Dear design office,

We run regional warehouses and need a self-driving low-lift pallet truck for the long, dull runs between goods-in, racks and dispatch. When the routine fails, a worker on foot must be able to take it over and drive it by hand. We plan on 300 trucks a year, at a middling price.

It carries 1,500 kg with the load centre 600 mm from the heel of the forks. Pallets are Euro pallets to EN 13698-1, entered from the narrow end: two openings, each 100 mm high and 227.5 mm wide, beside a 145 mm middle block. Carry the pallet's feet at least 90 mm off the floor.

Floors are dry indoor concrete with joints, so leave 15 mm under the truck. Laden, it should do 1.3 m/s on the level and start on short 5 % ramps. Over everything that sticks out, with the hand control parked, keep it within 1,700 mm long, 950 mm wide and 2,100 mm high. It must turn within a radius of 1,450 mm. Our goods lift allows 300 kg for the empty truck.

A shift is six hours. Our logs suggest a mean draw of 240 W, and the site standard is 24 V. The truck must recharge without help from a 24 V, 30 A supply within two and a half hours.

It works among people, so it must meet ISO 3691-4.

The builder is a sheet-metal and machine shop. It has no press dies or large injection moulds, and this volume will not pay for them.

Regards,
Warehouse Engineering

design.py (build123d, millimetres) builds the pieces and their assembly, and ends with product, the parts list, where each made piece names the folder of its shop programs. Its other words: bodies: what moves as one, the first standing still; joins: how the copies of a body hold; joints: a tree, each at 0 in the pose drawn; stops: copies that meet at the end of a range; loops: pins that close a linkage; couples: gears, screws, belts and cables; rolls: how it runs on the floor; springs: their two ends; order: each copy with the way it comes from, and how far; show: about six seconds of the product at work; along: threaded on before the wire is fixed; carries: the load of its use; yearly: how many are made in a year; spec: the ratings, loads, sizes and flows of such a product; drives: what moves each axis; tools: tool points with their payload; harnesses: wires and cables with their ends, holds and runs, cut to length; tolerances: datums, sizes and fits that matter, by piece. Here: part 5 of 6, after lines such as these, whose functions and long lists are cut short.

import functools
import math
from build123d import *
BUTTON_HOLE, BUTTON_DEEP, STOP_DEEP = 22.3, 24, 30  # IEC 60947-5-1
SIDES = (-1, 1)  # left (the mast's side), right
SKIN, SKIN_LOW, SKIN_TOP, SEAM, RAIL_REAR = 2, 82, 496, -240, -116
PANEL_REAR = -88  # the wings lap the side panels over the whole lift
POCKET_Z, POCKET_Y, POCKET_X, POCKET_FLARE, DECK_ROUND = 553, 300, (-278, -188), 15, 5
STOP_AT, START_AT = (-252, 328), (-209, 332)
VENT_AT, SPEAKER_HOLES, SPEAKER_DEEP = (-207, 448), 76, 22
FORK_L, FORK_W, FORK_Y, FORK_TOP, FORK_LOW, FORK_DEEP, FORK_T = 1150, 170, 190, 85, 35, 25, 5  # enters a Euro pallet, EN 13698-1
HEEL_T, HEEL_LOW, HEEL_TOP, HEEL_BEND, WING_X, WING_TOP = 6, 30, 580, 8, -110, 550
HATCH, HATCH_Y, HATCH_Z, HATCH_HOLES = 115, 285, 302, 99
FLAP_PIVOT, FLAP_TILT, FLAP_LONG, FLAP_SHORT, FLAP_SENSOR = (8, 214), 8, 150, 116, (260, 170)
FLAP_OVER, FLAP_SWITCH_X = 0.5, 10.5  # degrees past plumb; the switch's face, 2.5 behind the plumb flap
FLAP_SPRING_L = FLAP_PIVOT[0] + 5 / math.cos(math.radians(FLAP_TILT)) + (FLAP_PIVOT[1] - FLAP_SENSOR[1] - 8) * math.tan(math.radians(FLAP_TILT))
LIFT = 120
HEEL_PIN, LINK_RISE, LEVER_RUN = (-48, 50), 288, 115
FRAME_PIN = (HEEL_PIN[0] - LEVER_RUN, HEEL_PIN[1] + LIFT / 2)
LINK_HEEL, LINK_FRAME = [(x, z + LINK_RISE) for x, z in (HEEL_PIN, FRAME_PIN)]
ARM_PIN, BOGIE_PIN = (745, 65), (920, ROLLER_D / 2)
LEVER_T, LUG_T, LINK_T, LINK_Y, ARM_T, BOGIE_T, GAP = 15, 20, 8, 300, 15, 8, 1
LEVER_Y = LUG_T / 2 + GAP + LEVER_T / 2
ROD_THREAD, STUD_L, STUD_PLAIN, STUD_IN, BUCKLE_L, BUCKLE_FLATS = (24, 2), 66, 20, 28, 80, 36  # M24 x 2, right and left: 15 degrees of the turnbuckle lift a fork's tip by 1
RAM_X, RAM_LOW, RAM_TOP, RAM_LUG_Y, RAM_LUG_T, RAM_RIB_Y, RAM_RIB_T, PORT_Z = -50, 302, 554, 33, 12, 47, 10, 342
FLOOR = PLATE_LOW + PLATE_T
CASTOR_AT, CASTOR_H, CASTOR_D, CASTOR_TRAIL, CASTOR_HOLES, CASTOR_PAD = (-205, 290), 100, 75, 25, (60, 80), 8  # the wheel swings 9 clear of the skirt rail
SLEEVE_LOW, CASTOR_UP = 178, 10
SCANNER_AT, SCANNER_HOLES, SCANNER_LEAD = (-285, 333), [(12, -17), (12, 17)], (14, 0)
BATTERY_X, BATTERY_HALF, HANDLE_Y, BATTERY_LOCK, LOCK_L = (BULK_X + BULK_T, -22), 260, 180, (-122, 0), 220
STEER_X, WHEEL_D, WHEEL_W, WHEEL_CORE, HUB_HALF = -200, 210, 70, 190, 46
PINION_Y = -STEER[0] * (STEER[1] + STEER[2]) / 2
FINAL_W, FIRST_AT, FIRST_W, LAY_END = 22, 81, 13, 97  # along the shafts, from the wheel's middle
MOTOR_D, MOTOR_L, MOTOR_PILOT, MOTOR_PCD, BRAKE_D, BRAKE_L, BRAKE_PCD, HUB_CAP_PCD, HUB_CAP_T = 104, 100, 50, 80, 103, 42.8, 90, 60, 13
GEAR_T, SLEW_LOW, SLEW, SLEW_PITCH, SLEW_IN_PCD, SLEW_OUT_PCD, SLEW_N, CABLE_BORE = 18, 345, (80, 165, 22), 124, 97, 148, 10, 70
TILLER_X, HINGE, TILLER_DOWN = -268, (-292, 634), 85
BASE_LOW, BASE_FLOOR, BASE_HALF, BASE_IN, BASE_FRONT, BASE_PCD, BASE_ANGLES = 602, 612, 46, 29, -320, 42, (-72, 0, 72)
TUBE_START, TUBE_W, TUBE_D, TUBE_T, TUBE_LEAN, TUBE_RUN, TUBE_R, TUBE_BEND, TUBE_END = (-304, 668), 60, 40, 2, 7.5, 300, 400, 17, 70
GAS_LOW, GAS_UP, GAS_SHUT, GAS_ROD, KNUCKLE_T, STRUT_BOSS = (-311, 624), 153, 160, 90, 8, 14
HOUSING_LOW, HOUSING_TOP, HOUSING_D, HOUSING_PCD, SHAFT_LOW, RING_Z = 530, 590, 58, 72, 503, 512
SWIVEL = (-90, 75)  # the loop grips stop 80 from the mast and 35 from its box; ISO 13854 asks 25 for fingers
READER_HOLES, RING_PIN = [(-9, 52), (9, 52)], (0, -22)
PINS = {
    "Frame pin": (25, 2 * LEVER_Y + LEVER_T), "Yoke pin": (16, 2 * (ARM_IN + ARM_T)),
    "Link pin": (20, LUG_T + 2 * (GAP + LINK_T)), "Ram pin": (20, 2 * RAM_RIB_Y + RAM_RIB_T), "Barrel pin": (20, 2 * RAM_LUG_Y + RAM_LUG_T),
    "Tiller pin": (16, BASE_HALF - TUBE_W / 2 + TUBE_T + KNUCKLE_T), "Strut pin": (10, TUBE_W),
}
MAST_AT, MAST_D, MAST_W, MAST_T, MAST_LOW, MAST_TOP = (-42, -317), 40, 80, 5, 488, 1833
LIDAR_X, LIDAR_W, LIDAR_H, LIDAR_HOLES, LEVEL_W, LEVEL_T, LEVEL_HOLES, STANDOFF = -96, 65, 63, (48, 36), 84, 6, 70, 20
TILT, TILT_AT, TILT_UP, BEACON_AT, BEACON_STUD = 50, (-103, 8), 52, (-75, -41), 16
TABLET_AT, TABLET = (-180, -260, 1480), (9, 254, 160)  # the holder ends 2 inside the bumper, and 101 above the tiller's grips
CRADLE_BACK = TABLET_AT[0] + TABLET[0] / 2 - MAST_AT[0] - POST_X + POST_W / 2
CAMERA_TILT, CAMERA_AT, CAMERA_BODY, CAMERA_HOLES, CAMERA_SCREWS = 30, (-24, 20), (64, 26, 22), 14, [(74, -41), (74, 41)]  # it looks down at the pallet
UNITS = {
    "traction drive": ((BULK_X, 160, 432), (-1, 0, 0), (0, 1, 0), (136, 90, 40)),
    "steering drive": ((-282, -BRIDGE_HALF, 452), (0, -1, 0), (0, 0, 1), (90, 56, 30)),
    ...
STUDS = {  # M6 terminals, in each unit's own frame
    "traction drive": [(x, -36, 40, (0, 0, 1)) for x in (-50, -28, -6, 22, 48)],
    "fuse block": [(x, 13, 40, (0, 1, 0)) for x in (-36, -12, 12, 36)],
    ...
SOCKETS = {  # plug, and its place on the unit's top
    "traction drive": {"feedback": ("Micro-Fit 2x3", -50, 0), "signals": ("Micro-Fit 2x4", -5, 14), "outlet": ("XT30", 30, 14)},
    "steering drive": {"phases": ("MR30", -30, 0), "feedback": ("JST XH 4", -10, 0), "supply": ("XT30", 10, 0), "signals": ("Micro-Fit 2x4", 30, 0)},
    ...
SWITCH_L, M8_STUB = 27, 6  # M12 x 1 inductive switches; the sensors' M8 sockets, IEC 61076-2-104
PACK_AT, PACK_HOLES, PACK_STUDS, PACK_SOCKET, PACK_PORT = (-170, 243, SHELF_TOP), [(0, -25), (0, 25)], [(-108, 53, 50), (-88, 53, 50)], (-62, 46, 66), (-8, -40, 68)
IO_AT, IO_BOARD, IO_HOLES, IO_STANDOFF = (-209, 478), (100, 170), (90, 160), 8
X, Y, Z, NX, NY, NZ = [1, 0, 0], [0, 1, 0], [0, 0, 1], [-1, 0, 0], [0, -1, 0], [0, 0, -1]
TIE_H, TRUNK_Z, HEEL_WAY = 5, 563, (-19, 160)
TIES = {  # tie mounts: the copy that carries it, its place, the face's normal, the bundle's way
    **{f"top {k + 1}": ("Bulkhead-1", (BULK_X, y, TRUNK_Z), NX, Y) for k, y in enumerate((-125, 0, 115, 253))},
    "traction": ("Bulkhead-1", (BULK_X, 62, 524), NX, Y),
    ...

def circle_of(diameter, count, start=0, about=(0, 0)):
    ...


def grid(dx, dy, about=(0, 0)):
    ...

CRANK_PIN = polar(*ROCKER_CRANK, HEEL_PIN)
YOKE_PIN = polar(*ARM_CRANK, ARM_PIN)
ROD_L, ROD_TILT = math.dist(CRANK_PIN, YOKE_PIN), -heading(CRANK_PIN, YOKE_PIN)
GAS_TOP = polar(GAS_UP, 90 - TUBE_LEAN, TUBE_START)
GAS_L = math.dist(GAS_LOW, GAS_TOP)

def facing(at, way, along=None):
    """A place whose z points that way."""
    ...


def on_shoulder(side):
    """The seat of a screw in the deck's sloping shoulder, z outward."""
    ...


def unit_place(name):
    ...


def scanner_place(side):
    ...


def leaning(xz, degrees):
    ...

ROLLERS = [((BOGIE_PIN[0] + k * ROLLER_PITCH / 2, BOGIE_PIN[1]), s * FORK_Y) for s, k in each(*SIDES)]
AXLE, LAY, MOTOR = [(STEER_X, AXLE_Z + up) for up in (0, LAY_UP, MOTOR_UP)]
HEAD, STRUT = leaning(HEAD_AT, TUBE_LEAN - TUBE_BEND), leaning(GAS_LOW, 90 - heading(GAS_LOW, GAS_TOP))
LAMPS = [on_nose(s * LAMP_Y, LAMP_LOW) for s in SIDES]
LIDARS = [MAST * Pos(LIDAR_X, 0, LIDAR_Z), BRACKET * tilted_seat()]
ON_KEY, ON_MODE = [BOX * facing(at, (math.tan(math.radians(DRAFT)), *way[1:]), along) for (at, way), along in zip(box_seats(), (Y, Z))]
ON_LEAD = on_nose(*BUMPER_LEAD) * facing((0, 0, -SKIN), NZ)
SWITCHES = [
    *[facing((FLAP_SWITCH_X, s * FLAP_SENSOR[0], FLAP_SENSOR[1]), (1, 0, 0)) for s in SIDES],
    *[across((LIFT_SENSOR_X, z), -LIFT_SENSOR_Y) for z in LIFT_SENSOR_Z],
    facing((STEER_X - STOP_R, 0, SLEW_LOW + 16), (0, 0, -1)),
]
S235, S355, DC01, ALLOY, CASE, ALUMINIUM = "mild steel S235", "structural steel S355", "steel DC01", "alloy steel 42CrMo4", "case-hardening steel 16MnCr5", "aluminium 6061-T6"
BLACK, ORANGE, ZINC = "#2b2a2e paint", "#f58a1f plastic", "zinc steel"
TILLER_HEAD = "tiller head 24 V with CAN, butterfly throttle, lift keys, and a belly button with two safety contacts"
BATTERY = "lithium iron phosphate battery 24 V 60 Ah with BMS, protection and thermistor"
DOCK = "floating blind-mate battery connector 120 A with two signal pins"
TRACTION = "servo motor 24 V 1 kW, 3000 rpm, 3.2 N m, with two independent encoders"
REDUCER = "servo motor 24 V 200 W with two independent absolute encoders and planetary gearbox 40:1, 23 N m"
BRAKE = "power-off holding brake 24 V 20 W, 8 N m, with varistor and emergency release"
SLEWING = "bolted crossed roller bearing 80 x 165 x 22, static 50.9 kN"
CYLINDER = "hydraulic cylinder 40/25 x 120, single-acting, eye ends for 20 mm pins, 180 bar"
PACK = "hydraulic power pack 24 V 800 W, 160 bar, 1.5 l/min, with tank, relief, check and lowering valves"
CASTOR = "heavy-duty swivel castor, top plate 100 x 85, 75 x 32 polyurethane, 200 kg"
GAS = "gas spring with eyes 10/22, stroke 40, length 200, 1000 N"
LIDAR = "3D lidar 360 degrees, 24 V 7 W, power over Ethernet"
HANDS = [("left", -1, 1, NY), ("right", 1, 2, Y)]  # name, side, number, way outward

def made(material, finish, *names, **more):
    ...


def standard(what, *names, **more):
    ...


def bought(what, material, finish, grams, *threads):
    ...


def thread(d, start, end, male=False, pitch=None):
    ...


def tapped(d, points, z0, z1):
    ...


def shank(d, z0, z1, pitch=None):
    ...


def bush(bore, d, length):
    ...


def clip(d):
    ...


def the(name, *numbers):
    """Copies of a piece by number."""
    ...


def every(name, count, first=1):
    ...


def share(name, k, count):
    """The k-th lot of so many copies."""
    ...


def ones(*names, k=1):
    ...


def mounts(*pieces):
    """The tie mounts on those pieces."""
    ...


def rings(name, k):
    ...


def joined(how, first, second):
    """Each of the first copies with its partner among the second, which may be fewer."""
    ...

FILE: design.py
def hinge(name, on, moves, xz, y=0, limits=None, axis=Y, **more):
    return {"name": name, "type": "hinge", "on": on, "moves": moves, "at": [xz[0], y, xz[1]], "axis": axis, **({"range": limits} if limits else {}), **more}


def loop(first, second, xz, y=0):
    return {"between": [first, second], "at": [xz[0], y, xz[1]], "axis": Y}


def put(names, way=None, travel=150, then=()):
    step = {"put": [names] if isinstance(names, str) else names}
    if then:
        return {**step, "path": [[v * travel for v in way], *then]}
    return {**step, "from": list(way), "travel": travel} if way else step


def poured(names):
    return {"put": names, "in_place": "poured"}


def singly(names, way, travel=150):
    return [put(name, way, travel) for name in names]


def group(name, *steps):
    return {"group": name, "steps": list(steps)}


def point(place, *at):
    return [round(v, 2) for v in (place * Pos(*at)).position]


def way_of(place, *way):
    return [round(v, 5) for v in (place * Pos(*way)).position - place.position]


PIECES = {
    **made(S235, BLACK, "Corner shelf", "Castor sleeve", "Skirt rail", "Bay wall", "Charging hanger", "Fork", "Tip plate", "Left tip side", "Right tip side", "Fork conduit", "Flap lug", "Cap top",
           "Tiller tube", "Head nut plate", "Strut boss", "Mast socket", "Mast foot", "Bay gusset", "Fork gusset", "Pallet stop"),
    **made(S355, BLACK, "Main plate", "Frame cheek", "Cylinder lug", "Link lug", "Bulkhead", "Tiller bridge", "Stop peg", "Heel wall", "Fork stiffener", "Pivot bar", "Cross tube",
           "Rocker lug", "Inner lug", "Link rib", "Cylinder rib", "Rocker lever", "Tube arm", "Rocker tube", "Lever spacer", "Upper link", "Tiller knuckle", "Mast"),
    **made(S355, ZINC, "Roller arm", "Arm spacer", "Bogie plate", "Bogie stub", "Gear cheek", "Cheek hanger", "Outer cheek", "Castor pad", "Castor post", "Sensor plate",
           "Pull rod", "Rod yoke", "Slewing shim", "End washer"),
    **made(S355, "phosphated steel", "Roller core"),
    **made(S355, ZINC, "Rod stud", "Yoke stud", threads=shank(ROD_THREAD[0], STUD_PLAIN, STUD_L, ROD_THREAD[1])),
    **made(S355, ZINC, "Turnbuckle", threads=[t for s in SIDES for t in thread(ROD_THREAD[0], (0, 0, s * BUCKLE_L / 2), (0, 0, s * 2), pitch=ROD_THREAD[1])]),
    **made(DC01, BLACK, "Nose cover", "Left panel", "Right panel", "Niche floor", "Niche wall", "Cap skirt", "Tilt plate", "Deck tab"),
    **made(DC01, "#111114 paint", "Button plate"),
    **made(DC01, "#55565c paint", "Heel cover", "Left flap", "Right flap", "Display face"),
    **made(DC01, ZINC, "Support ring", "Lead bracket", "Camera bracket"),
    **made(S235, "#55565c paint", "Flap tube"),
    **made(ALLOY, ZINC, "Heel pin", "Crank pin", "Arm pin", "Roller axle", "Stop finger", *PINS),
    **made(ALLOY, ZINC, "Tiller shaft", threads=shank(20, SHAFT_LOW - BASE_LOW, RING_Z + 1 - BASE_LOW, 1)),
    **made(ALLOY, "blackened steel", "Wheel shaft", "Tiller spacer", "Steering gear"),
    **made(CASE, "ground steel", "Final gear", "First gear", "Motor pinion", "Steering pinion", "Layshaft"),
    **made(ALUMINIUM, "aluminium", "Gear case", "Hub cap", "Tiller housing", "Upper shelf", "Lower shelf", "Levelling plate"),
    **made(ALUMINIUM, BLACK, "Tablet post"),
    **made("aluminium 5052-H32", "aluminium", "Lidar bracket"),
    **made("cast iron", "cast iron", "Wheel hub"),
    **made("cast steel", BLACK, "Tiller base"),
    **made("spring steel", "spring steel", "Castor spring", "Flap spring"),
    **made("TPU", ORANGE, "Roller tyre", "Drive tyre"),
    **made("ABS", ORANGE, "Deck", "Display box"),
    **made("PC", "#1fb4f0 plastic", "Lamp lens"),
    **made("phenolic laminate", "#2f7d4f plastic", "Charging insulator"),
    **made("copper", "copper", "Charging pad", "Pad stud"),
    **made("acrylic", "black plastic", "Camera window"),  # a grade that passes infrared
    **made("felt", "grey felt", "Drag ring"),
    **made("FR4", "green plastic", "IO board", "Lamp board"),
    **standard("ISO7380 M3x8", "Camera screw", "Tilt plate screw", finish="blackened steel"),
    **standard("ISO7380 M3x12", "Tilt switch screw", finish="blackened steel"),
    **standard("ISO7380 M4x8", "Heel cover screw", "Lead bracket screw"),
    **standard("ISO7380 M4x8", "Module screw", "Speaker screw", finish="blackened steel"),
    **standard("ISO7380 M4x10", "Head screw", finish="blackened steel"),
    **standard("ISO7380 M5x8", "Box screw", "Deck screw", "Lug screw"),
    **standard("DIN137 M5", "Lug washer"),
    **standard("ISO7380 M5x10", "Pad screw"),  # 1.5 N m; they carry no current
    **standard("ISO7380 M5x12", "Cap screw", finish="blackened steel"),
    **standard("ISO7380 M5x16", "Insulator screw", finish="blackened steel"),
    **standard("ISO7380 M5x16", "Shelf screw"),
    **standard("ISO7380 M5x8", "Cover screw", finish="blackened steel"),
    **standard("ISO7380 M8x12", "Castor screw"),  # set with thread lock
    **standard("ISO4762 M3x6", "Board screw"),
    **standard("ISO4762 M3x10", "Lidar screw"),
    **standard("ISO4762 M4x10", "Unit screw"),
    **standard("ISO4762 M4x16", "Scanner screw", "Reader screw"),
    **standard("ISO4762 M4x20", "Tip sensor screw"),
    **standard("ISO4762 M5x12", "Housing screw", "Levelling screw"),
    **standard("ISO4762 M5x16", "Reducer screw"),
    **standard("ISO4762 M5x20", "Bracket screw", "Hub cap screw"),
    **standard("ISO4762 M5x25", "Outer race screw", "Inner race screw"),
    **standard("ISO4762 M5x40", "Cradle screw"),
    **standard("ISO4762 M5x50", "Brake screw"),
    **standard("ISO4762 M5x10", "Mast screw", finish="blackened steel"),
    **standard("ISO4762 M6x16", "Tiller base screw", "Sensor plate screw"),
    **standard("ISO4762 M6x25", "Motor screw"),
    **standard("ISO4762 M6x45", "Short case screw"),
    **standard("ISO4762 M6x55", "Long case screw"),
    **standard("ISO4762 M8x20", "Pack screw", "Cheek screw"),
    **standard("ISO4762 M8x30", "Wheel screw"),
    **standard("ISO4762 M8x35", "Outer cheek screw"),
    **standard("ISO7380 M8x16", "End screw"),
    **standard("ISO7380 M8x30", "Arm screw"),
    **standard("ISO10642 M5x20", "Post screw"),
    **standard("ISO4026 M4x8", "Axle set screw"),
    **standard("ISO4026 M5x8", "Arm pin set screw"),
    **standard("TAPPING 2.9x9.5", "Face screw", "Lamp screw"),
    **standard("ISO4032 M5", "Bracket nut"),
    **standard("ISO2338 6x20", "Flap pin", "Case dowel", "Cheek dowel", "Hanger dowel"),
    **standard("ISO2338 4x12", "Encoder ring pin"),
    **standard("ISO2338 8x10", "Mast dowel"),
    **standard("ISO2338 8x30", "Steering gear pin"),  # hardened, ISO 8734
    **standard("ISO2338 10x26", "Steering stop pin"),  # hardened, ISO 8734
    **standard("ISO2338 8x28", "Strut dowel"),
    **standard("BEARING 6204", "Roller bearing inner", "Roller bearing outer"),
    **standard("BEARING 6005", "Wheel bearing inner", "Wheel bearing outer", "Tiller bearing inner", "Tiller bearing outer"),
    **standard("BEARING 6002", "Layshaft bearing inner", "Layshaft bearing outer"),
    "Rocker bush": bush(25, 28, 20), "Castor bush": bush(25, 28, 20), "Link bush": bush(20, 23, 20), "Arm bush": bush(20, 23, 15),
    "Crank bush": bush(20, 23, 15), "Yoke bush": bush(16, 18, 20), "Tiller bush": bush(16, 18, 15),
    "Frame pin circlip": clip(25), "Final gear circlip": clip(24), "Castor circlip": clip(25), "Circlip 20": clip(20), "Circlip 16": clip(16),
    "First gear circlip": clip(17), "Steering pinion circlip": clip(16), "Motor pinion circlip": clip(12), "Strut pin circlip": clip(10),
    "Roller shim": bought("shim ring DIN 988 20 x 28 x 0.5", "steel", "steel", 1),
    "Heel shim": bought("shim ring DIN 988 25 x 35 x 1", "steel", "steel", 4),
    "Heel cross pin": bought("slotted spring pin ISO 8752 6 x 40, heavy duty, 26.04 kN", "spring steel", "oiled spring steel", 5.3),
    "Tiller lock nut": bought("bearing lock nut KM 4, M20 x 1", "steel", "blackened steel", 20, thread(20, (0, 0, 0), (0, 0, 6), pitch=1)),
    "Rod lock nut": bought("thin nut ISO 8675 M24 x 2", "steel", ZINC, 62, thread(ROD_THREAD[0], (0, 0, 0), (0, 0, 12), pitch=ROD_THREAD[1])),
    "Yoke lock nut": bought("thin nut ISO 8675 M24 x 2, left-hand", "steel", ZINC, 62, thread(ROD_THREAD[0], (0, 0, 0), (0, 0, 12), pitch=ROD_THREAD[1])),
    "Tie mount": bought("cable tie mount 20 x 20 with acrylic adhesive", "PA6", "white plastic", 1),
    "Plate grommet": bought("cable grommet for a hole of 32", "rubber EPDM", "black rubber", 3),
    "Lead grommet": bought("cable grommet for a hole of 8, long", "rubber EPDM", "black rubber", 0.4),
    "Bumper grommet": bought("cable grommet for a hole of 8", "rubber EPDM", "black rubber", 0.3),
    "Antenna": bought("Wi-Fi antenna for metal faces, self-adhesive, with SMA lead", "ABS", "black plastic", 15),
    "Mast grommet": bought("cable grommet for a hole of 24", "rubber EPDM", "black rubber", 2),
    "Final gear key": bought("parallel key DIN 6885 B 8 x 7 x 20", "steel C45", "steel", 9),
    "First gear key": bought("parallel key DIN 6885 B 5 x 5 x 10", "steel C45", "steel", 2),
    "Shaft seal": bought("radial shaft seal DIN 3760 30 x 40 x 7", "rubber NBR", "black rubber", 6),
    "Sealing cap": bought("sealing cap 26 x 6.5", "rubber NBR", "black rubber", 5),
    "Lidar standoff": bought("hexagon standoff M5 x 20, male and female", "stainless steel 303", "stainless steel", 9, shank(5, 0, -12), tapped(5, [(0, 0)], STANDOFF, STANDOFF - 11)),
    "Board standoff": bought("hexagon standoff M3 x 8, male and female", "brass", "nickel", 2, shank(3, 0, -4), tapped(3, [(0, 0)], IO_STANDOFF, 2)),
    "Button nut": bought("panel nut M22 x 1.5", "PA6", "black plastic", 2, thread(22, (0, 0, 0), (0, 0, 5), pitch=1.5)),
    "Switch nut": bought("panel nut M12 x 1", "brass", "nickel", 4, thread(12, (0, 0, 0), (0, 0, 4), pitch=1)),
    "Bumper edge": bought("pressure-sensitive safety edge 33 x 27, self-adhesive, with 8.2 kohm end resistor", "rubber EPDM", "black rubber", 900),
    "Mast plug": bought("tube plug 80 x 40", "HDPE", "light grey plastic", 20),
    "Traction motor": bought(TRACTION, "steel", "black paint", 3750, tapped(6, circle_of(MOTOR_PCD, 4), 0, -14), tapped(5, circle_of(BRAKE_PCD, 3, 270), -MOTOR_L, 10 - MOTOR_L)),
    "Traction rotor": bought(TRACTION, "steel", "steel", 1050),
    "Brake body": bought(BRAKE, S235, ZINC, 1356),
    "Brake disc": bought(BRAKE, "steel hub, aluminium disc with linings", "black linings", 144),
    "Slewing bearing outer": bought(SLEWING, "bearing steel", "ground steel", 1479),
    "Slewing bearing inner": bought(SLEWING, "bearing steel", "ground steel", 1121, tapped(5, circle_of(SLEW_IN_PCD, SLEW_N, 18), SLEW[2], 0)),
    "Steering motor": bought(REDUCER, "aluminium", "dark grey paint", 1950),
    "Steering motor shaft": bought(REDUCER, "steel", "steel", 150),
    "Cylinder barrel": bought(CYLINDER, "steel", "grey paint", 2000, thread(13.2, (0, 26, PORT_Z - RAM_LOW), (0, 13, PORT_Z - RAM_LOW), pitch=1.337)),
    "Cylinder ram": bought(CYLINDER, "steel, hard chromed", "chrome", 1250),
    "Power pack": bought(PACK, "aluminium", "aluminium", 4000, tapped(8, PACK_HOLES, 0, 14), thread(13.2, PACK_PORT, (PACK_PORT[0], -27, PACK_PORT[2]), pitch=1.337)),
    "Hose adapter": bought("hydraulic straight adapter G1/4 with swivel hose end, 400 bar", "steel", ZINC, 75, shank(13.2, 0, -11, 1.337)),
    "Hose elbow": bought("hydraulic banjo hose end G1/4, 315 bar", "steel", ZINC, 120, shank(13.2, 0, -11, 1.337)),
    "Castor plate": bought(CASTOR, "steel", ZINC, 330),
    "Castor fork": bought(CASTOR, "steel", ZINC, 320),
    "Castor wheel": bought(CASTOR, "polyurethane on cast iron", ORANGE, 520),
    "Gas spring tube": bought(GAS, S235, "black paint", 110),
    "Gas spring rod": bought(GAS, "steel C35", "chrome", 60),
    "Tiller head": bought(TILLER_HEAD, "PA6-GF30", "#3a393d plastic", 1100),
    "Belly button": bought(TILLER_HEAD, "PA6", "#e02a22 plastic", 60),
    "Throttle": bought(TILLER_HEAD, "PA6", ORANGE, 90),
    "Lift key": bought(TILLER_HEAD, "PA6", "grey plastic", 6),
    "Tiller encoder ring": bought("magnetic encoder ring 64, bore 20, absolute", "steel", "steel", 150),
    "Tiller encoder reader": bought("magnetic encoder reader 5 V, two independent analogue channels", "aluminium", "black plastic", 35, tapped(4, READER_HOLES, 0, -9)),
    "Battery": bought(BATTERY, "steel", BLACK, 15000),
    "Battery top": bought(BATTERY, "steel", "#f58a1f paint", 700),
    "Battery handle": bought(BATTERY, "stainless steel 304", "chrome", 110),
    "Battery lock": bought("battery hold-down rod M8 x 220 with fluted knob", "steel", "black plastic", 95, shank(8, 30 - LOCK_L, -LOCK_L)),
    "Battery dock": bought(DOCK, "PA6-GF30", "grey plastic", 120),
    "Dock contact": bought(DOCK, "copper", "silver", 20),
    "Traction drive": bought("servo drive 24 V 50 A, 150 A peak, CAN, with safe torque off, logic supply and precharge, brake output and fused 15 A outlet", "aluminium", "dark grey paint", 750),
    "Steering drive": bought("servo drive 24 V 10 A, 30 A peak, CAN, with safe torque off, logic supply and precharge", "aluminium", "dark grey paint", 220),
    "Fuse block": bought("fuse block 32 V with fuses of 70 A, 40 A and 10 A", "PA6-GF30", "red plastic", 160),
    "Main contactor": bought("contactor 24 V 100 A with mirror contact, two load studs and terminal barriers", "PA6-GF30", "black plastic", 340),
    "Charge relay": bought("power relay 24 V 50 A", "PA6-GF30", "black plastic", 120),
    "Return bar": bought("insulated bus bar 150 A with five M6 studs", "brass", "blue plastic", 140),
    "Safety controller": bought("safety controller 24 V 5 W, PL d, with CAN, two encoder inputs and two relay outputs, each of two force-guided contacts in series", "PC", "yellow plastic", 330),
    "Converter": bought("isolated DC converter 24 V to 24 V 200 W, with ignition input and off delay", "aluminium", "aluminium", 230),
    "Computer": bought("navigation computer 24 V 25 W with inertial sensor, CAN and Wi-Fi", "aluminium", "dark grey paint", 850),
    "Network switch": bought("Ethernet switch 24 V with four powered ports", "aluminium", "blue paint", 220),
    "Safety scanner": bought("safety laser scanner 270 degrees, 24 V 3 W, with switched fields", "PC", "black plastic", 170, tapped(4, SCANNER_HOLES, 0, -8)),
    "Lidar": bought(LIDAR, "aluminium", "aluminium", 240, tapped(3, grid(*LIDAR_HOLES), 0, 8)),
    "Lidar window": bought(LIDAR, "PC", "#3c4660 plastic", 25),
    "Beacon foot": bought("amber LED beacon 24 V 1 W", "aluminium", "aluminium", 30, shank(8, 0, -BEACON_STUD)),
    "Beacon": bought("amber LED beacon 24 V 1 W", "PC", "#d9532b plastic", 20),
    "Tablet": bought("tablet, 10.4 inch", "aluminium", "black plastic", 430),
    "Tablet screen": bought("tablet, 10.4 inch", "glass", "#e4eefa plastic", 50),
    "Tablet cradle": bought("spring clip holder for a tablet, with screw-on foot and charger 24 V 12 W", "PC-ABS", "black plastic", 260, tapped(5, [(TABLET_AT[1] - MAST_AT[1], s * 9) for s in SIDES], CRADLE_BACK, CRADLE_BACK + 12)),
    "Display": bought("display with keypad 24 V 3 W, CAN", "PC-ABS", "#4a566e plastic", 130, tapped(4, [(0, -43), (0, 43)], -SKIN, -SKIN - 6)),
    "Display screen": bought("display with keypad 24 V 3 W, CAN", "glass", "#e4eefa plastic", 10),
    "Pallet camera": bought("time-of-flight camera 24 V 6 W, power over Ethernet", "aluminium", "black plastic", 90,
                            *[thread(3, (-CAMERA_BODY[0] / 2, s * CAMERA_HOLES / 2, 0), (7 - CAMERA_BODY[0] / 2, s * CAMERA_HOLES / 2, 0)) for s in SIDES]),
    "Tip sensor": bought("photoelectric sensor 24 V, antivalent outputs", "PBT-GF30", "black plastic", 25),
    "Inductive switch": bought("inductive proximity switch M12 x 1, flush, range 4 mm, 24 V", "brass", "nickel", 20, shank(12, 0, -SWITCH_L, 1)),
    "Tilt switch": bought("inductive proximity switch 8 x 8 x 21, side face, flush, range 2 mm, 24 V, PNP NO, with lead", "PBT-GF30", "black plastic", 5),
    "Emergency stop": bought("emergency stop button 22 mm, 40 mm low head, twist release, 2 NC", "PA6", "#e02a22 plastic", 45, shank(22, 0, -13, 1.5)),
    "Start button": bought("raised push button 22 mm, 24 V", "stainless steel 304", "stainless steel", 35, shank(22, 0, -13, 1.5)),
    "Yellow button": bought("yellow push button 22 mm, 24 V", "PA6", "#e6dc3c plastic", 20, shank(22, 0, -13, 1.5)),
    "Reset button": bought("push button 22 mm, 24 V", "PA6", "grey plastic", 20, shank(22, 0, -13, 1.5)),
    "Mode button": bought("flat push button 22 mm, 24 V, 1 NO and 1 NC", "stainless steel 304", "stainless steel", 30, shank(22, 0, -13, 1.5)),
    "Key switch": bought("key switch 22 mm, 24 V, 3 NO", "zinc", "chrome", 50, shank(22, 0, -13, 1.5)),
    "Speaker": bought("voice warning speaker 24 V 3 W", "ABS", "black plastic", 70, tapped(4, [(0, s * SPEAKER_HOLES / 2) for s in SIDES], 0, 6)),
}

BODIES = {
    "chassis": the("Main plate"),
    "carriage": [*ones("Heel wall", "Cross tube", "Cap top", "Cap skirt", "Ram pin"), *the("Rocker bush", 3, 4, 5, 6), *the("Link bush", 3, 4), *the("Circlip 20", 5), *every("Heel cover screw", 8),
                 *[c for name in ("Fork", "Tip plate", "Left tip side", "Right tip side", "Fork conduit", "Rocker lug", "Inner lug", "Link rib", "Cylinder rib", "Pallet stop", "Flap spring", "Heel cover", "Cap screw",
                                  "Tip sensor", "Lead grommet", "Inductive switch", "Switch nut", "Arm pin", "Arm pin set screw") for c in every(name, 2)],
                 *[c for name in ("Fork stiffener", "Fork gusset", "Pivot bar", "Flap lug", "Flap pin", "Tip sensor screw") for c in every(name, 4)], *mounts("Heel wall", "Tip plate")],
    "rocker": [*every("Rocker lever", 4), *every("Tube arm", 2), *the("Rocker tube"), *the("Lever spacer", 1, 2, 5, 6), *every("Heel pin", 2), *every("Heel cross pin", 2), *every("Heel shim", 2), *every("Frame pin", 2),
               *every("Frame pin circlip", 2), *every("Crank bush", 4)],
    "barrel": ones("Cylinder barrel", "Hose adapter"),
    "ram": the("Cylinder ram"),
    "drive unit": [*ones("Gear cheek", "Outer cheek", "Shaft seal", "Traction motor", "Brake body", "Gear case", "Hub cap", "Steering gear", "Slewing bearing outer", "Steering gear pin"),
                   *ones("Cheek hanger", "Sealing cap", "Lead bracket"), *every("Hanger dowel", 2), *every("Lead bracket screw", 2), *every("Outer cheek screw", 4),
                   *every("Wheel bearing outer", 2), *every("Layshaft bearing outer", 2), *every("Case dowel", 2), *every("Brake screw", 3), *every("Hub cap screw", 3), *every("Outer race screw", SLEW_N),
                   *[c for name in ("Motor screw", "Short case screw", "Long case screw", "Cheek dowel", "Cheek screw") for c in every(name, 4)]],
    "drive wheel": [*ones("Wheel shaft", "Wheel hub", "Drive tyre", "End washer", "End screw", "Final gear key", "Support ring", "Final gear", "Final gear circlip"),
                    *every("Wheel screw", 6), *every("Wheel bearing inner", 2)],
    "layshaft": [*ones("Layshaft", "First gear key", "First gear", "First gear circlip"), *every("Layshaft bearing inner", 2)],
    "traction rotor": ones("Traction rotor", "Motor pinion", "Motor pinion circlip", "Brake disc"),
    "steering pinion": ones("Steering motor shaft", "Steering pinion", "Steering pinion circlip"),
    "tiller base": ["Support ring-2", *ones("Tiller shaft", "Tiller spacer", "Stop finger", "Tiller lock nut", "Tiller encoder ring", "Encoder ring pin", "Tiller base", "Strut dowel"),
                    *every("Tiller bearing inner", 2), *every("Tiller base screw", 3), *every("Tiller bush", 2),
                    *the("Tilt plate"), *every("Tilt switch", 2), *every("Tilt switch screw", 4), *every("Tilt plate screw", 2)],
    "tiller": [*ones("Tiller tube", "Head nut plate", "Strut pin", "Strut pin circlip", "Tiller head", "Belly button", "Throttle"), *the("Circlip 16", 3, 4),
               *[c for name in ("Tiller knuckle", "Strut boss", "Tiller pin", "Lift key", "Head screw") for c in every(name, 2)]],
    "gas rod": the("Gas spring rod"),
    "gas tube": the("Gas spring tube"),
}
JOINTS = [
    hinge("steering", "chassis", "drive unit", (STEER_X, SLEW_LOW + SLEW[2] / 2), 0, [-90, 90], Z),  # the stop pins meet 2 degrees further on
    hinge("traction", "drive unit", "drive wheel", AXLE),
    hinge("layshaft", "drive unit", "layshaft", LAY, -FIRST_AT),
    hinge("traction rotor", "drive unit", "traction rotor", MOTOR),
    hinge("steering pinion", "chassis", "steering pinion", (STEER_X, FLOOR), PINION_Y, axis=Z),
    hinge("cylinder foot", "chassis", "barrel", (RAM_X, RAM_LOW)),
    {"name": "lift", "type": "slide", "on": "barrel", "moves": "ram", "at": [RAM_X, 0, RAM_TOP], "axis": Z, "range": [0, LIFT]},
    hinge("rocker", "chassis", "rocker", FRAME_PIN),
    hinge("heel", "rocker", "carriage", HEEL_PIN),
    hinge("tiller swivel", "chassis", "tiller base", (TILLER_X, HOUSING_TOP), 0, list(SWIVEL), Z, holds_by=ones("Drag ring", "Tiller shaft")),
    hinge("tiller", "tiller base", "tiller", HINGE, 0, [0, TILLER_DOWN], NY, holds_by="hand"),  # let go, it is raised by the gas spring
    hinge("gas spring foot", "tiller base", "gas rod", GAS_LOW),
    {"name": "gas spring", "type": "slide", "on": "gas rod", "moves": "gas tube", "at": point(STRUT, 0, 0, 80), "axis": way_of(STRUT, 0, 0, 1), "range": [GAS_SHUT - GAS_L, 0]},  # the tiller's stop keeps it short of its full length
]
LOOPS = [loop("ram", "carriage", (RAM_X, RAM_TOP)), loop("gas tube", "tiller", GAS_TOP)]
STOPS = [{"joint": "tiller", "at": at, "between": ones("Tiller knuckle", "Tiller base")} for at in (0, TILLER_DOWN)]
STOPS += [{"joint": "tiller swivel", "at": at, "between": ["Stop finger-1", peg]} for at, peg in zip(SWIVEL[::-1], every("Stop peg", 2))]
SPRINGS, WHEELS = [], [["traction", "Drive tyre-1"]]
for hand, s, k, _ in HANDS:
    y, castor_y, flap = s * FORK_Y, s * CASTOR_AT[1], hand.capitalize() + " flap-1"
    BODIES |= {
        f"{hand} link": [*share("Upper link", k, 2), *the("Lever spacer", k + 2), *the("Link pin", k, k + 2), *the("Circlip 20", k, k + 2)],
        f"{hand} rod": [*ones("Pull rod", "Crank pin", "Rod stud", "Rod lock nut", "Turnbuckle", "Yoke lock nut", "Yoke stud", "Rod yoke", k=k), *share("Yoke bush", k, 2)],
        f"{hand} arm": [*share("Roller arm", k, 2), *share("Arm bush", k, 4), *share("Arm screw", k, 2), *ones("Arm spacer", "Yoke pin", "Circlip 16", k=k)],
        f"{hand} bogie": [*share("Bogie plate", k, 2), *share("Bogie stub", k, 2), *share("Roller axle", k, 2), *share("Roller bearing inner", k, 4), *share("Roller shim", k, 4), *share("Axle set screw", k, 4)],
        f"{hand} flap": [flap, *the("Flap tube", k)],
        f"{hand} castor post": [*ones("Castor pad", "Castor post", "Castor circlip", "Castor plate", k=k), *share("Castor screw", k, 4)],
        f"{hand} castor fork": the("Castor fork", k),
        f"{hand} castor wheel": the("Castor wheel", k),
    }
    JOINTS += [
        hinge(f"{hand} link", "chassis", f"{hand} link", LINK_FRAME, s * LINK_Y),
        hinge(f"{hand} rod", "rocker", f"{hand} rod", CRANK_PIN, y),
        hinge(f"{hand} arm", "carriage", f"{hand} arm", ARM_PIN, y),
        hinge(f"{hand} bogie", f"{hand} arm", f"{hand} bogie", BOGIE_PIN, y, [-50, 0], holds_by="load"),  # it swings freely; this is what the floor makes of it over the lift
        hinge(f"{hand} flap", "carriage", f"{hand} flap", FLAP_PIVOT, s * HATCH_Y, [0, FLAP_TILT + FLAP_OVER]),
        {"name": f"{hand} castor spring", "type": "slide", "on": "chassis", "moves": f"{hand} castor post", "at": [CASTOR_AT[0], castor_y, SLEEVE_LOW], "axis": Z, "range": [0, CASTOR_UP]},
        hinge(f"{hand} castor swivel", f"{hand} castor post", f"{hand} castor fork", (CASTOR_AT[0], CASTOR_H - 15), castor_y, axis=Z),
        hinge(f"{hand} castor wheel", f"{hand} castor fork", f"{hand} castor wheel", (CASTOR_AT[0] + CASTOR_TRAIL, CASTOR_D / 2), castor_y),
    ]
    LOOPS += [loop(f"{hand} link", "carriage", LINK_HEEL, s * LINK_Y), loop(f"{hand} rod", f"{hand} arm", YOKE_PIN, y)]
    STOPS += [{"joint": f"{hand} flap", "at": at, "between": [flap, "Heel wall-1"]} for at in (0, FLAP_TILT + FLAP_OVER)]
    SPRINGS += [
        {"copy": f"Castor spring-{k}", "from": ["chassis", [CASTOR_AT[0], castor_y, SLEEVE_LOW]], "to": [f"{hand} castor post", [CASTOR_AT[0], castor_y, CASTOR_H + CASTOR_PAD]]},
        {"copy": f"Flap spring-{k}", "from": ["carriage", [0, s * FLAP_SENSOR[0], FLAP_SENSOR[1]]], "to": [f"{hand} flap", [FLAP_SPRING_L, s * FLAP_SENSOR[0], FLAP_SENSOR[1]]]},
    ]
    WHEELS.append([f"{hand} castor wheel", f"Castor wheel-{k}"])
    for n in (2 * k - 1, 2 * k):
        BODIES[f"roller {n}"] = [*ones("Roller core", "Roller tyre", k=n), *share("Roller bearing outer", n, 2)]
        JOINTS.append(hinge(f"roller {n}", f"{hand} bogie", f"roller {n}", *ROLLERS[n - 1]))
        WHEELS.append([f"roller {n}", f"Roller tyre-{n}"])

JOINS = [  # the welds are MAG: butts at the fork tips, full K butts at the rods, bevel welds over the pivot bars, plugs at the bogie stubs and castor posts, else fillets
    *[j for name in ("Frame cheek", "Cylinder lug", "Link lug", "Bay wall", "Charging hanger") for j in joined("weld", every(name, 2), the("Main plate"))],
    *joined("weld", ones("Bulkhead", "Tiller bridge"), the("Main plate")),
    *joined("weld", every("Bay wall", 2), the("Bulkhead")), *joined("weld", the("Mast socket"), the("Bay wall")),
    *joined("weld", every("Bay gusset", 2), every("Bay wall", 2)), *joined("weld", every("Bay gusset", 2), the("Main plate")), *joined("weld", ones("Mast socket", "Bay wall"), the("Mast foot")),
    *joined("weld", every("Pallet stop", 2) + every("Fork gusset", 4), the("Heel wall")), *joined("weld", every("Fork gusset", 4), every("Fork", 2)),
    *joined("weld", every("Corner shelf", 2), every("Frame cheek", 2)), *joined("weld", every("Castor sleeve", 2), every("Corner shelf", 2)),
    *joined("weld", every("Stop peg", 2), the("Tiller bridge")), *joined("weld", every("Frame cheek", 2) + every("Niche floor", 2), the("Skirt rail")), *joined("weld", every("Niche wall", 2), every("Niche floor", 2)),
    *[j for name, n in (("Fork", 2), ("Cross tube", 1), ("Rocker lug", 2), ("Inner lug", 2), ("Link rib", 2), ("Cylinder rib", 2), ("Flap lug", 4), ("Fork stiffener", 4)) for j in joined("weld", every(name, n), the("Heel wall"))],
    *[j for name in ("Rocker lug", "Inner lug", "Link rib", "Cylinder rib") for j in joined("weld", every(name, 2), the("Cross tube"))],
    *[j for name, n in (("Tip plate", 2), ("Left tip side", 2), ("Right tip side", 2), ("Fork stiffener", 4), ("Fork conduit", 2), ("Pivot bar", 4)) for j in joined("weld", every(name, n), every("Fork", 2))],
    *[j for name in ("Left tip side", "Right tip side") for j in joined("weld", every(name, 2), every("Tip plate", 2))],
    *joined("weld", every("Flap tube", 2), ones("Left flap", "Right flap")), *joined("weld", the("Cap skirt"), the("Cap top")), *joined("weld", every("Deck tab", 2), ones("Left panel", "Right panel")),
    *joined("weld", every("Tube arm", 2), the("Rocker tube")), *joined("weld", every("Tube arm", 2) + the("Rocker lever", 2, 3), the("Lever spacer", 5, 6, 5, 6)),
    *joined("weld", every("Rocker lever", 4) + every("Upper link", 4), every("Lever spacer", 4)),
    *joined("weld", every("Rod stud", 2), every("Pull rod", 2)), *joined("weld", every("Yoke stud", 2), every("Rod yoke", 2)),
    *joined("weld", every("Tiller knuckle", 2) + every("Strut boss", 2) + the("Head nut plate"), the("Tiller tube")), *joined("braze", every("Pad stud", 2), every("Charging pad", 2)),
    *joined("weld", every("Bogie stub", 4), every("Bogie plate", 4)), *joined("weld", every("Castor post", 2), every("Castor pad", 2)),
    *joined("press", every("Rocker bush", 6), every("Frame cheek", 2) + every("Rocker lug", 2) + every("Inner lug", 2)), *joined("press", every("Link bush", 4), every("Link lug", 2) + every("Link rib", 2)),
    *joined("press", every("Castor bush", 4), every("Castor sleeve", 2)),
    *joined("press", every("Crank pin", 2), every("Pull rod", 2)), *joined("press", every("Crank bush", 4), every("Rocker lever", 4)),
    *[j for name in ("Tube arm", "Heel pin") for j in joined("press", every("Heel cross pin", 2), every(name, 2))],
    *joined("press", every("Yoke bush", 4), every("Rod yoke", 2)), *joined("press", every("Arm bush", 8), every("Roller arm", 4)),
    *joined("press", every("Roller bearing outer", 8), every("Roller core", 4)),
    *joined("press", every("Flap pin", 4), every("Flap lug", 4)), *joined("press", every("Tiller bush", 2) + the("Strut dowel"), the("Tiller base")),
    *joined("press", the("Wheel bearing outer", 2), the("Outer cheek")), *joined("press", every("Cheek dowel", 4)[::2] + every("Case dowel", 2) + ones("Shaft seal", "Sealing cap"), the("Gear cheek")),
    *joined("press", every("Cheek dowel", 4)[1::2] + every("Hanger dowel", 2), the("Cheek hanger")), *joined("press", every("Layshaft bearing inner", 2) + the("First gear"), the("Layshaft")),
    *joined("press", ones("Wheel bearing inner", "Final gear"), the("Wheel shaft")), *joined("press", the("Motor pinion"), the("Traction rotor")),
    *joined("press", the("Encoder ring pin"), the("Stop finger")), *joined("press", every("Mast dowel", 2), the("Mast socket")),
    *joined("press", the("Steering gear pin"), the("Steering gear")), *joined("press", every("Steering stop pin", 2), the("Main plate")),
    *joined("press", every("Tiller bearing outer", 2), the("Tiller housing")), *joined("press", the("Mast plug"), the("Mast")),
    *joined("overmould", every("Roller tyre", 4), every("Roller core", 4)), *joined("overmould", the("Drive tyre"), the("Wheel hub")),
    *joined("glue", the("Drag ring"), the("Tiller housing")), *joined("glue", every("Lamp lens", 2), the("Nose cover")), *joined("glue", the("Bumper edge"), the("Skirt rail")),  # the edge by its own tape
    *joined("press", every("Plate grommet", 4), the("Main plate")), *joined("press", every("Mast grommet", 6), the("Mast")),  # grommets also have a lip behind the wall
    *joined("press", every("Lead grommet", 2), the("Heel wall")), *joined("press", the("Bumper grommet"), the("Skirt rail")), *joined("glue", the("Antenna"), the("Tiller bridge")),
    *joined("glue", every("Tie mount", len(TIES)), [tie[0] for tie in TIES.values()]),
    *joined("glue", the("Camera window"), the("Display box")), *joined("clamp", the("Tablet"), the("Tablet cradle")),
]

def running_gear(hand, s, k, out):
    """Rollers, bogie, arm and rod of one fork, each built aside."""
    a, b = 2 * k - 1, 2 * k
    along, back = [way_of(leaning((0, 0), ROD_TILT), *way) for way in (X, NX)]
    steps = [group(f"roller {n}", put(the("Roller core", n)), poured(the("Roller tyre", n)), put(rings("Roller bearing", 2 * n - 1), NY), put(rings("Roller bearing", 2 * n), Y),
                   put(the("Roller axle", n), Y), put(the("Roller shim", 2 * n - 1), NY), put(the("Roller shim", 2 * n), Y)) for n in (a, b)]
    steps += [group(f"bogie plate {n}", put(the("Bogie plate", n)), put(the("Bogie stub", n), way)) for n, way in ((a, NY), (b, Y))]
    steps += [group(f"arm cheek {n}", put(the("Roller arm", n)), put(share("Arm bush", n, 2), Y)) for n in (a, b)]
    return steps + [
        group(f"{hand} arm", put(f"@bogie plate {a}"), put(f"@roller {a}", Y), put(f"@roller {b}", Y), put(f"@bogie plate {b}", Y),
              put(share("Axle set screw", a, 2), NX), put(share("Axle set screw", b, 2), X), put(f"@arm cheek {a}", NY),
              put(the("Arm spacer", k), Y), put(the("Arm screw", a), NY), put(f"@arm cheek {b}", Y), put(the("Arm screw", b), Y)),
        group(f"{hand} yoke", put(the("Rod yoke", k)), put(the("Yoke stud", k), back), put(the("Yoke bush", a), NY), put(the("Yoke bush", b), Y), put(the("Yoke lock nut", k), back)),
        group(f"{hand} rod", put(the("Pull rod", k)), *singly(ones("Rod stud", "Rod lock nut", "Turnbuckle", k=k), along), put(f"@{hand} yoke", along)),
        group(f"{hand} pad", put(the("Charging pad", k)), put(the("Pad stud", k), X)),
        group(f"{hand} link", put(the("Upper link", a)), put(the("Lever spacer", k + 2), Y), put(the("Upper link", b), Y)),
        group(f"{hand} flap", put(hand.capitalize() + " flap-1"), put(the("Flap tube", k), NX)),
        group(f"{hand} fork", put(the("Fork", k)), put(share("Pivot bar", k, 2), NZ), put(share("Fork stiffener", k, 2), NZ), put(the("Fork conduit", k), NZ), put(the("Tip plate", k), X),
              put(ones("Left tip side", "Right tip side", k=k), NZ)),
        group(f"{hand} castor", put(the("Castor pad", k)), *singly(ones("Castor post", "Castor spring", k=k), Z), put(ones("Castor plate", "Castor fork", "Castor wheel", k=k), NZ),
              put(share("Castor screw", k, 4), NZ)),
        group(f"{hand} niche", put(the("Niche floor", k)), put(the("Niche wall", k), Z)),
        group(f"{hand} lamp", put(the("Lamp lens", k)), put(the("Lamp board", k), way_of(LAMPS[k - 1], 0, 0, -1)), put(share("Lamp screw", k, 2), way_of(LAMPS[k - 1], 0, 0, -1))),
    ]


def on_both(steps):
    return [step for hand in HANDS for step in steps(*hand)]


def fitted(name, way=Z, travel=250, then=()):
    return [put(the(name.capitalize()), way, travel, then), *singly(share("Unit screw", list(UNITS).index(name) + 1, 2), UNITS[name][1], 60)]


ORDER = [
    *on_both(running_gear),
    group("rocker", put(the("Rocker tube")), *singly(["Tube arm-1", "Lever spacer-5", "Rocker lever-2", "Lever spacer-1", "Rocker lever-1"], NY),
          *singly(["Tube arm-2", "Lever spacer-6", "Rocker lever-3", "Lever spacer-2", "Rocker lever-4"], Y),
          *on_both(lambda hand, s, k, out: [put(the("Crank bush", k + 1), out, LEVER_Y, [[0, 0, 60]]), put(f"@{hand} rod", Z), put(the("Crank pin", k), out), put(the("Crank bush", k + 1 + s), out),
                                            put(f"@{hand} arm", X), put(the("Yoke pin", k), out), put(the("Circlip 16", k), [0, -s, 0], 30)])),
    group("cap", put(the("Cap top")), put(the("Cap skirt"), NZ)),
    group("carriage", put(the("Heel wall")), put(the("Cross tube"), NX), put(every("Rocker lug", 2) + every("Inner lug", 2) + every("Link rib", 2) + every("Cylinder rib", 2), NX), put("@left fork", X), put("@right fork", X),
          put(every("Flap lug", 4) + every("Pallet stop", 2) + every("Fork gusset", 4), X),
          *on_both(lambda hand, s, k, out: [put(the("Rocker bush", k + 2), out, 40), put(the("Rocker bush", k + 4), [0, -s, 0], 40), put(the("Link bush", k + 2), [0, -s, 0], 40)]),
          put("@rocker", NZ),
          *on_both(lambda hand, s, k, out: [
              put(the("Heel shim", k), NZ), put(the("Heel pin", k), out, 260), put(the("Heel cross pin", k), NZ), put(the("Arm pin", k), out, 200), put(the("Arm pin set screw", k), NZ),
              put(f"@{hand} link", NX), put(the("Link pin", k), [0, -s, 0], 60), put(the("Circlip 20", k), out, 12),
              put(the("Inductive switch", k), NX), put(the("Switch nut", k), NX), put(the("Flap spring", k), X), put(f"@{hand} flap", X),
              put(the("Flap pin", 2 * k - 1), NY, 30), put(the("Flap pin", 2 * k), Y, 30), put(the("Heel cover", k), X), put(share("Heel cover screw", k, 4), X),
              put(the("Tip sensor", k), NZ), put(share("Tip sensor screw", k, 2), NZ)]),
          put(every("Lead grommet", 2) + mounts("Heel wall"), NX), put(mounts("Tip plate"), NZ)),
    group("wheel", put(the("Wheel hub")), poured(the("Drive tyre"))),
    group("layshaft", put(the("Layshaft")), put(the("First gear key"), Z), *singly(ones("First gear", "First gear circlip"), NY), put(rings("Layshaft bearing", 2), NY)),
    group("gear cheek", put(the("Gear cheek")), put(the("Shaft seal"), Y), put(every("Case dowel", 2), NY), put(the("Cheek dowel", 1, 3), Z),
          put(the("Wheel shaft"), Y), put(rings("Wheel bearing", 1), NY), put(rings("Layshaft bearing", 1), NY), put(the("Support ring"), NY), put(the("Final gear key"), Z, 30),
          *singly(ones("Final gear", "Final gear circlip"), NY), put(ones("Traction motor", "Traction rotor"), Y), put(every("Motor screw", 4), NY), put("@layshaft", NY), put(the("Sealing cap"), Y),
          *singly(ones("Motor pinion", "Motor pinion circlip", "Gear case"), NY), put(every("Short case screw", 4) + every("Long case screw", 4), NY)),
    group("hanger", put(the("Cheek hanger")), put(the("Cheek dowel", 2, 4), Z), put(every("Hanger dowel", 2), Y)),
    group("outer cheek", put(the("Outer cheek")), put(rings("Wheel bearing", 2), Y)),
    group("steering gear", put(the("Steering gear")), put(the("Steering gear pin"), Z), put(the("Lead bracket"), NZ), put(every("Lead bracket screw", 2), NZ)),
    group("drive unit", put("@gear cheek"), put("@hanger", Y), put("@steering gear", Z), put(every("Cheek screw", 4), Z), put(ones("Brake body", "Brake disc"), Y), put(every("Brake screw", 3), Y),
          put("@wheel", Y), put(every("Wheel screw", 6), Y), put("@outer cheek", Y), put(every("Outer cheek screw", 4), Y), *singly(ones("End washer", "End screw", "Hub cap"), Y), put(every("Hub cap screw", 3), Y),
          put(rings("Slewing bearing", 1), Z), put(every("Outer race screw", SLEW_N), Z), put(the("Slewing shim"), Z)),
    group("steering motor", put(ones("Steering motor", "Steering motor shaft")), *singly(ones("Steering pinion", "Steering pinion circlip"), NZ)),
    group("tiller bearing", put(the("Tiller housing")), put(rings("Tiller bearing", 1), NZ), put(the("Tiller spacer"), Z), put(rings("Tiller bearing", 2), Z), *singly(ones("Drag ring", "Tiller shaft"), Z)),
    group("bridge", put(the("Tiller bridge")), put(every("Stop peg", 2), NZ)),
    group("stop finger", put(the("Stop finger")), put(the("Encoder ring pin"), NZ)),
    group("tiller arm", put(the("Tiller tube")), put(the("Head nut plate"), way_of(HEAD, *Z)), put(every("Tiller knuckle", 2), way_of(leaning(HINGE, TUBE_LEAN), 0, 0, -1)),
          put(the("Strut boss", 1), NY), put(the("Strut boss", 2), Y),
          put(ones("Gas spring rod", "Gas spring tube"), way_of(STRUT, *NZ), 250), put(the("Strut pin"), NY, 100), put(the("Strut pin circlip"), Y, 20)),
    group("tiller base", put(the("Tiller base")), put(the("Tiller bush", 1), NY), put(the("Tiller bush", 2), Y)),
    group("tilt switches", put(the("Tilt plate")), put(every("Tilt switch", 2), Z), put(every("Tilt switch screw", 4), Z)),
    group("top lidar", put(the("Levelling plate", 2)), put(ones("Lidar", "Lidar window"), Z), put(every("Lidar screw", 4), NZ)),
    group("tilted lidar", put(the("Lidar bracket")), put(ones("Lidar", "Lidar window", k=2), way_of(LIDARS[1], 0, 0, 1)), put(every("Lidar screw", 4, 5), way_of(LIDARS[1], 0, 0, -1), 12)),
    group("lower shelf", put(the("Lower shelf")), put(the("Tablet post"), NZ), put(every("Post screw", 2), Z), put(ones("Beacon foot", "Beacon"), Z), put("@tilted lidar", Z), put(every("Bracket screw", 2), NZ, 200),
          put(every("Bracket nut", 2), Z, 7, [[200, 0, 0]]), put(the("Tablet cradle"), NX), put(every("Cradle screw", 2), X)),
    group("camera", put(the("Camera bracket")), put(the("Pallet camera"), Y), put(the("Camera screw", 1, 2), NY)),
    group("display box", put(the("Display box")), put(mounts("Display box"), NX), put(the("Key switch"), way_of(ON_KEY, *Z)),
          put(the("Button nut", 9), way_of(ON_KEY, *NZ), 25, [[-80, 0, 0]]), put(the("Mode button"), way_of(ON_MODE, *Z)), put(the("Button nut", 10), way_of(ON_MODE, *NZ), 25, [[-80, 0, 0]]),
          put("@camera", NY, 6, [[-80, 0, 0]]), put(the("Camera screw", 3, 4) + the("Camera window"), X)),
    group("display", put(the("Display face")), put(ones("Display", "Display screen"), X), put(the("Module screw", 1, 2), NX)),
    group("mast", put(the("Mast")), put("@display box", NX), put(every("Box screw", 4), NX), put("@lower shelf", Z, 500), put(the("Shelf screw", 1, 3), X), put(the("Upper shelf"), Z), put(the("Shelf screw", 2, 4), X),
          put(every("Lidar standoff", 4), Z), put(the("Levelling plate"), Z), put(every("Lidar standoff", 4, 5), Z), put("@top lidar", Z), put(every("Levelling screw", 4), Z),
          put(the("Mast grommet", 1, 2, 3, 6), NX, 12)),
    group("charging plate", put(the("Charging insulator")), put("@left pad", NX), put("@right pad", NX), put(every("Pad screw", 4) + every("Lug washer", 2), X), put(every("Lug screw", 2), X)),
    group("left panel", put(the("Left panel")), put(the("Deck tab", 1), Y), put(every("Yellow button", 2), NY), put(every("Button nut", 2), Y)),
    group("right panel", put(the("Right panel")), put(the("Deck tab", 2), NY), put(the("Button plate"), Y),
          put(["Yellow button-3", "Reset button-1"], Y), put(every("Button nut", 2, 3), NY), put(the("Speaker"), NY), put(every("Speaker screw", 2), Y)),
    group("deck", put(the("Deck")), put(every("Emergency stop", 2) + every("Start button", 2), Z), put(every("Button nut", 4, 5), NZ)),
    group("nose", put(the("Nose cover")), put("@left lamp", way_of(LAMPS[0], 0, 0, -1)), put("@right lamp", way_of(LAMPS[1], 0, 0, -1))),

    put(the("Main plate")), put(every("Frame cheek", 2) + every("Cylinder lug", 2) + every("Charging hanger", 2), NZ), put(the("Skirt rail"), NZ), put(every("Link lug", 2), Z),
    put("@bridge", Z), put(the("Bulkhead"), Z, 250), put(every("Bay wall", 2), Z, 250), put(every("Bay gusset", 2), X), *singly(ones("Mast socket", "Mast foot"), NY),
    *on_both(lambda hand, s, k, out: [put(f"@{hand} niche", Z, 3, [[-250, 0, 0]]), put(the("Corner shelf", k), out, 250), put(the("Castor sleeve", k), NZ, 250)]),
    *on_both(lambda hand, s, k, out: [put(the("Rocker bush", k), out, 60), put(the("Link bush", k), out), put(the("Castor bush", 2 * k - 1), NZ, 200), put(the("Castor bush", 2 * k), Z, 40)]),
    put(the("Antenna"), Z), put(the("Bumper grommet"), way_of(ON_LEAD, *Z), 30), put(every("Plate grommet", 4), Z, 250),
    *[put(the("Tie mount", k + 1), tie[2], 15) for k, tie in enumerate(TIES.values()) if not tie[0].startswith(("Heel", "Tip", "Display"))],
    put(every("Steering stop pin", 2), NZ, 400), put("@charging plate", NX), put(every("Insulator screw", 4), X, 30),
    put(ones("Cylinder barrel", "Cylinder ram"), X), put(the("Barrel pin"), Y, 500), put(the("Circlip 20", 6), NY, 20),
    *on_both(lambda hand, s, k, out: [put(the("Safety scanner", k), NZ, 8, [[-100, 100 * s, 0]]), put(share("Scanner screw", k, 2), Z, 30)]),
    put(the("Power pack"), X, 300), put(every("Pack screw", 2), NZ, 30, [[150, 0, 0]]), put(the("Hose elbow"), NY, 60), put(the("Hose adapter"), Y, 60),
    *fitted("computer", X), *fitted("network switch", X),
    put(the("Sensor plate"), X), put(every("Sensor plate screw", 2), NY, 250), put(the("Inductive switch", 3, 4), Y, 40), put(the("Switch nut", 3, 4), Y, 40),
    put("@drive unit", NZ, 400), put(every("Inner race screw", SLEW_N), Z, 40), put("@steering motor", Z, 300), put(every("Reducer screw", 4), Z, 250),
    put(the("Inductive switch", 5), Z, 40), put(the("Switch nut", 5), Z, 40),
    put("@carriage", X, 400),
    *on_both(lambda hand, s, k, out: [put(the("Frame pin", k), out, 70), put(the("Frame pin circlip", k), [0, -s, 0], 15), put(the("Link pin", k + 2), out), put(the("Circlip 20", k + 2), [0, -s, 0], 5, [[-60, 0, 20]])]),
    *on_both(lambda hand, s, k, out: [put(f"@{hand} castor", NZ, 300), put(the("Castor circlip", k), Z, 20)]),
    put(the("Ram pin"), Y, 130), put(the("Circlip 20", 5), NY, 20), put("@cap", Z), put(every("Cap screw", 2), Z),
    put("@tiller bearing", Z), put(every("Housing screw", 4), Z), *singly(["Support ring-2", "@stop finger"] + ones("Tiller encoder ring", "Tiller lock nut"), NZ, 40),
    put(the("Tiller encoder reader"), NZ, 40), put(every("Reader screw", 2), Z),
    *fitted("traction drive", NX, 45, [[0, 0, 250]]), put(the("Battery dock") + every("Dock contact", 2), NX, 250), *fitted("battery dock")[1:],
    *fitted("steering drive", NX), put(every("Board standoff", 6), NX, 250), put(the("IO board"), NX, 250), put(every("Board screw", 6), NX, 250),
    *[step for name in ("fuse block", "main contactor", "charge relay", "return bar", "safety controller", "converter") for step in fitted(name)],
    put("@mast", Z, 200), put(every("Mast screw", 4) + every("Mast dowel", 2), NX, 30), put(the("Mast grommet", 4, 5), NX, 30), put("@display", NX), put(every("Face screw", 4), NX), put(the("Mast plug"), Z),
    *on_both(lambda hand, s, k, out: [put(f"@{hand} panel", NX, PANEL_REAR - WING_X + 1, [[0, 0, 20], [0, 150 * s, 0]]), put(the("Cover screw", 2 * k + 1, 2 * k + 2, k + 8), out)]),
    put("@deck", Z), put(every("Deck screw", 4), Z), *on_both(lambda hand, s, k, out: [put(the("Deck screw", k + 4), way_of(on_shoulder(s), *Z))]),
    put("@tiller base", Z), put(every("Tiller base screw", 3), Z), put("@tilt switches", Z), put(every("Tilt plate screw", 2), Z), put("@tiller arm", way_of(STRUT, 0, 0, 1), 250),
    put(the("Strut dowel"), Y),  # the gas spring is pinned at its free length; a strap then draws the arm down the last 2.5 for the hinge pins
    *on_both(lambda hand, s, k, out: [put(the("Tiller pin", k), out, 50), put(the("Circlip 16", k + 2), [0, -s, 0], 5)]),
    put(ones("Tiller head", "Belly button", "Throttle") + every("Lift key", 2), way_of(HEAD, 0, 0, 1)), put(every("Head screw", 2), way_of(HEAD, 1, 0, 0)),
    put(the("Bumper edge"), NX, 300), put("@nose", NX, 200), *on_both(lambda hand, s, k, out: [put(the("Cover screw", k, k + 6), [-1, s, 0], 30)]),
    put(ones("Tablet", "Tablet screen"), Z, 130, [[-150, 0, 0]]),
    put(ones("Battery", "Battery top") + every("Battery handle", 2), Z, 260), put(the("Battery lock"), Z, 260),
]


# Wiring
#   B+, 24 V from the battery's dock, 66 A: through the 70 A fuse and the main contactor as POWER (60 A) to the traction drive (50 A, 150 A peak)
#     and the pump (50 A, only at a standstill); the traction drive's fused outlet feeds the steering drive (10 A, 30 A peak).
#   CHARGER, 30 A from the pads, through the charge relay and the 40 A fuse. A flat battery is lifted out and changed.
#   AUX, through the 10 A fuse to the converter, which the key turns on and off, and which gives VIN, 24 V 8.3 A; 4.8 A are drawn in travel, 5.6 A
#     while lowering. Its GND is bonded to B- at the return bar, so that CAN has one reference. The IO board shares VIN among four fuses:
#     +24V (1.6 A, fuse 2.5 A: safety controller with scanners, contactor, tilt switches, and the drives' logic and STO), +24C (1.1 A, fuse 2 A: computer),
#     +24N (1 A, fuse 2 A: network switch with lidars and camera) and +24S (1.9 A, fuse 3 A: coils, lamps, sensors, buttons, tiller, display, tablet).
#   Traction motor and its first encoder: traction drive, harness Traction motor. Steering motor and its first encoder: steering drive, Steering motor.
#   Brake: the traction drive's output RELEASE passes a relay output of the safety controller (Main) and comes back as BRAKE+, so either of them closes it.
#   Pump relay, lowering valve and charge relay: IO board J4, Main. Lift switches: J5, flap switches and tip sensors: J10, both in Lower.
#   Tiller head, tiller encoder and the steering's centre switch: J9, Tiller. Display, key, mode button, beacon and tablet: J11, Mast.
#   The safety controller has wires of its own to the stops, reset, bumper, scanners, tip sensors, key, mode button, belly button, the tiller's two tilt switches,
#     the tiller encoder's second channel and both motors' second encoders. By speed, way, steering angle and mode it picks the scanners' fields (SET):
#     long at full speed, turned in a bend, shortest under 0.3 m/s for docking, muted in hand mode. It stops the truck if wheel and tiller disagree.
#   A scanner's trip is a ramp by the drive, which the controller watches, and then torque off and BRAKE+ cut; the contactor stays shut. A stop or the bumper
#     cuts both at once, and also drops the contactor and LIFT+, the supply of the pump's relay and the lowering valve. The drives keep their logic supply, and
#     precharge from it before the contactor shuts. There is no fan.
#   The tiller steers by wire: either stop asks the wheel's full 90 degrees. In hand mode the truck drives only while the vanes cover both tilt switches;
#     nearly upright, nearly flat or with a lead broken, it brakes.
#   The lift switches mark the last 20 mm down and 10 mm up; valve and pump then run on for a second, to the cylinder's end.

MAIN, HEAVY, PHASE, SUPPLY, LIGHT, SIGNAL, FLEX = "25 mm2 silicone", "16 mm2 silicone", "6 mm2 silicone", "AWG16 silicone", "AWG22", "AWG24", "AWG24 silicone"
AMPS = {"+24S": 0.5, "GND": 0.5, "PUMP": 0.3, "VALVE": 0.8, "LIFT+": 0.8, "RELEASE": 0.9, "BRAKE+": 0.9, "BRAKE-": 0.9}
M8_PINS = (1, 3, 4)  # supply, 0 V and output, IEC 60947-5-2; pin 2 is the second output


def end(on, by, place, **more):
    """A plug or lead that leaves along the place's z, with its row along y."""
    return {"on": on, "by": by, "at": point(place, 0, 0, 0), "out": way_of(place, *Z), "row": way_of(place, *Y), **more}


def plug(unit, name, **more):
    by, x, y = SOCKETS[unit][name]
    return end(f"{unit.capitalize()}-1", by, unit_place(unit) * Pos(x, y, UNITS[unit][3][2]), **more)


def lug(on, at, out, axis, d=6):
    return {"on": on, "by": f"ring M{d}", "at": at, "out": out, "row": axis}


def stud(unit, k, out=Z):
    *at, axis = STUDS[unit][k]
    return lug(f"{unit.capitalize()}-1", point(unit_place(unit), *at), out, way_of(unit_place(unit), *axis))


def button(on, place, pins=2):
    return end(on, f"JST XH {pins}", place * facing((0, 0, -BUTTON_DEEP), NZ), keyed="label")


def stop_button(k):
    return end(f"Emergency stop-{k}", "JST XH 4", facing((STOP_AT[0], SIDES[k - 1] * STOP_AT[1], POCKET_Z - STOP_DEEP), NZ))


def switch_plug(k, exit, **more):
    place = facing(point(SWITCHES[k - 1], 0, 0, -SWITCH_L - M8_STUB), way_of(SWITCHES[k - 1], *NZ), exit)
    return end(f"Inductive switch-{k}", "M8 3", place, exit=exit, keyed="label", **more)


def scanner_plug(k):
    return end(f"Safety scanner-{k}", "M8 8", scanner_place(SIDES[k - 1]) * Pos(*SCANNER_LEAD, M8_STUB))


def on_io(*refs, **more):
    return {ref: {"board": "IO board-1", "ref": ref, **more} for ref in refs}


def tied(d, *names):
    """Cable ties on those mounts, round a bundle of that diameter."""
    return {name: {"tie": f"Tie mount-{list(TIES).index(name) + 1}", "at": point(facing(*TIES[name][1:]), 0, 0, TIE_H + d / 2), "along": TIES[name][3]} for name in names}


def breakout(at, along):
    return {"at": at, "along": along}


def wire(net, first, second, size, amps=None):
    colour = "red" if net[0] == "+" or net in ("B+", "POWER", "CHARGER", "AUX", "VIN", "LIFT+") else "black" if net in ("GND", "B-", "B->GND") else "white"
    return [net, first, second, f"{size} {colour}", amps or AMPS.get(net, 0.05)]
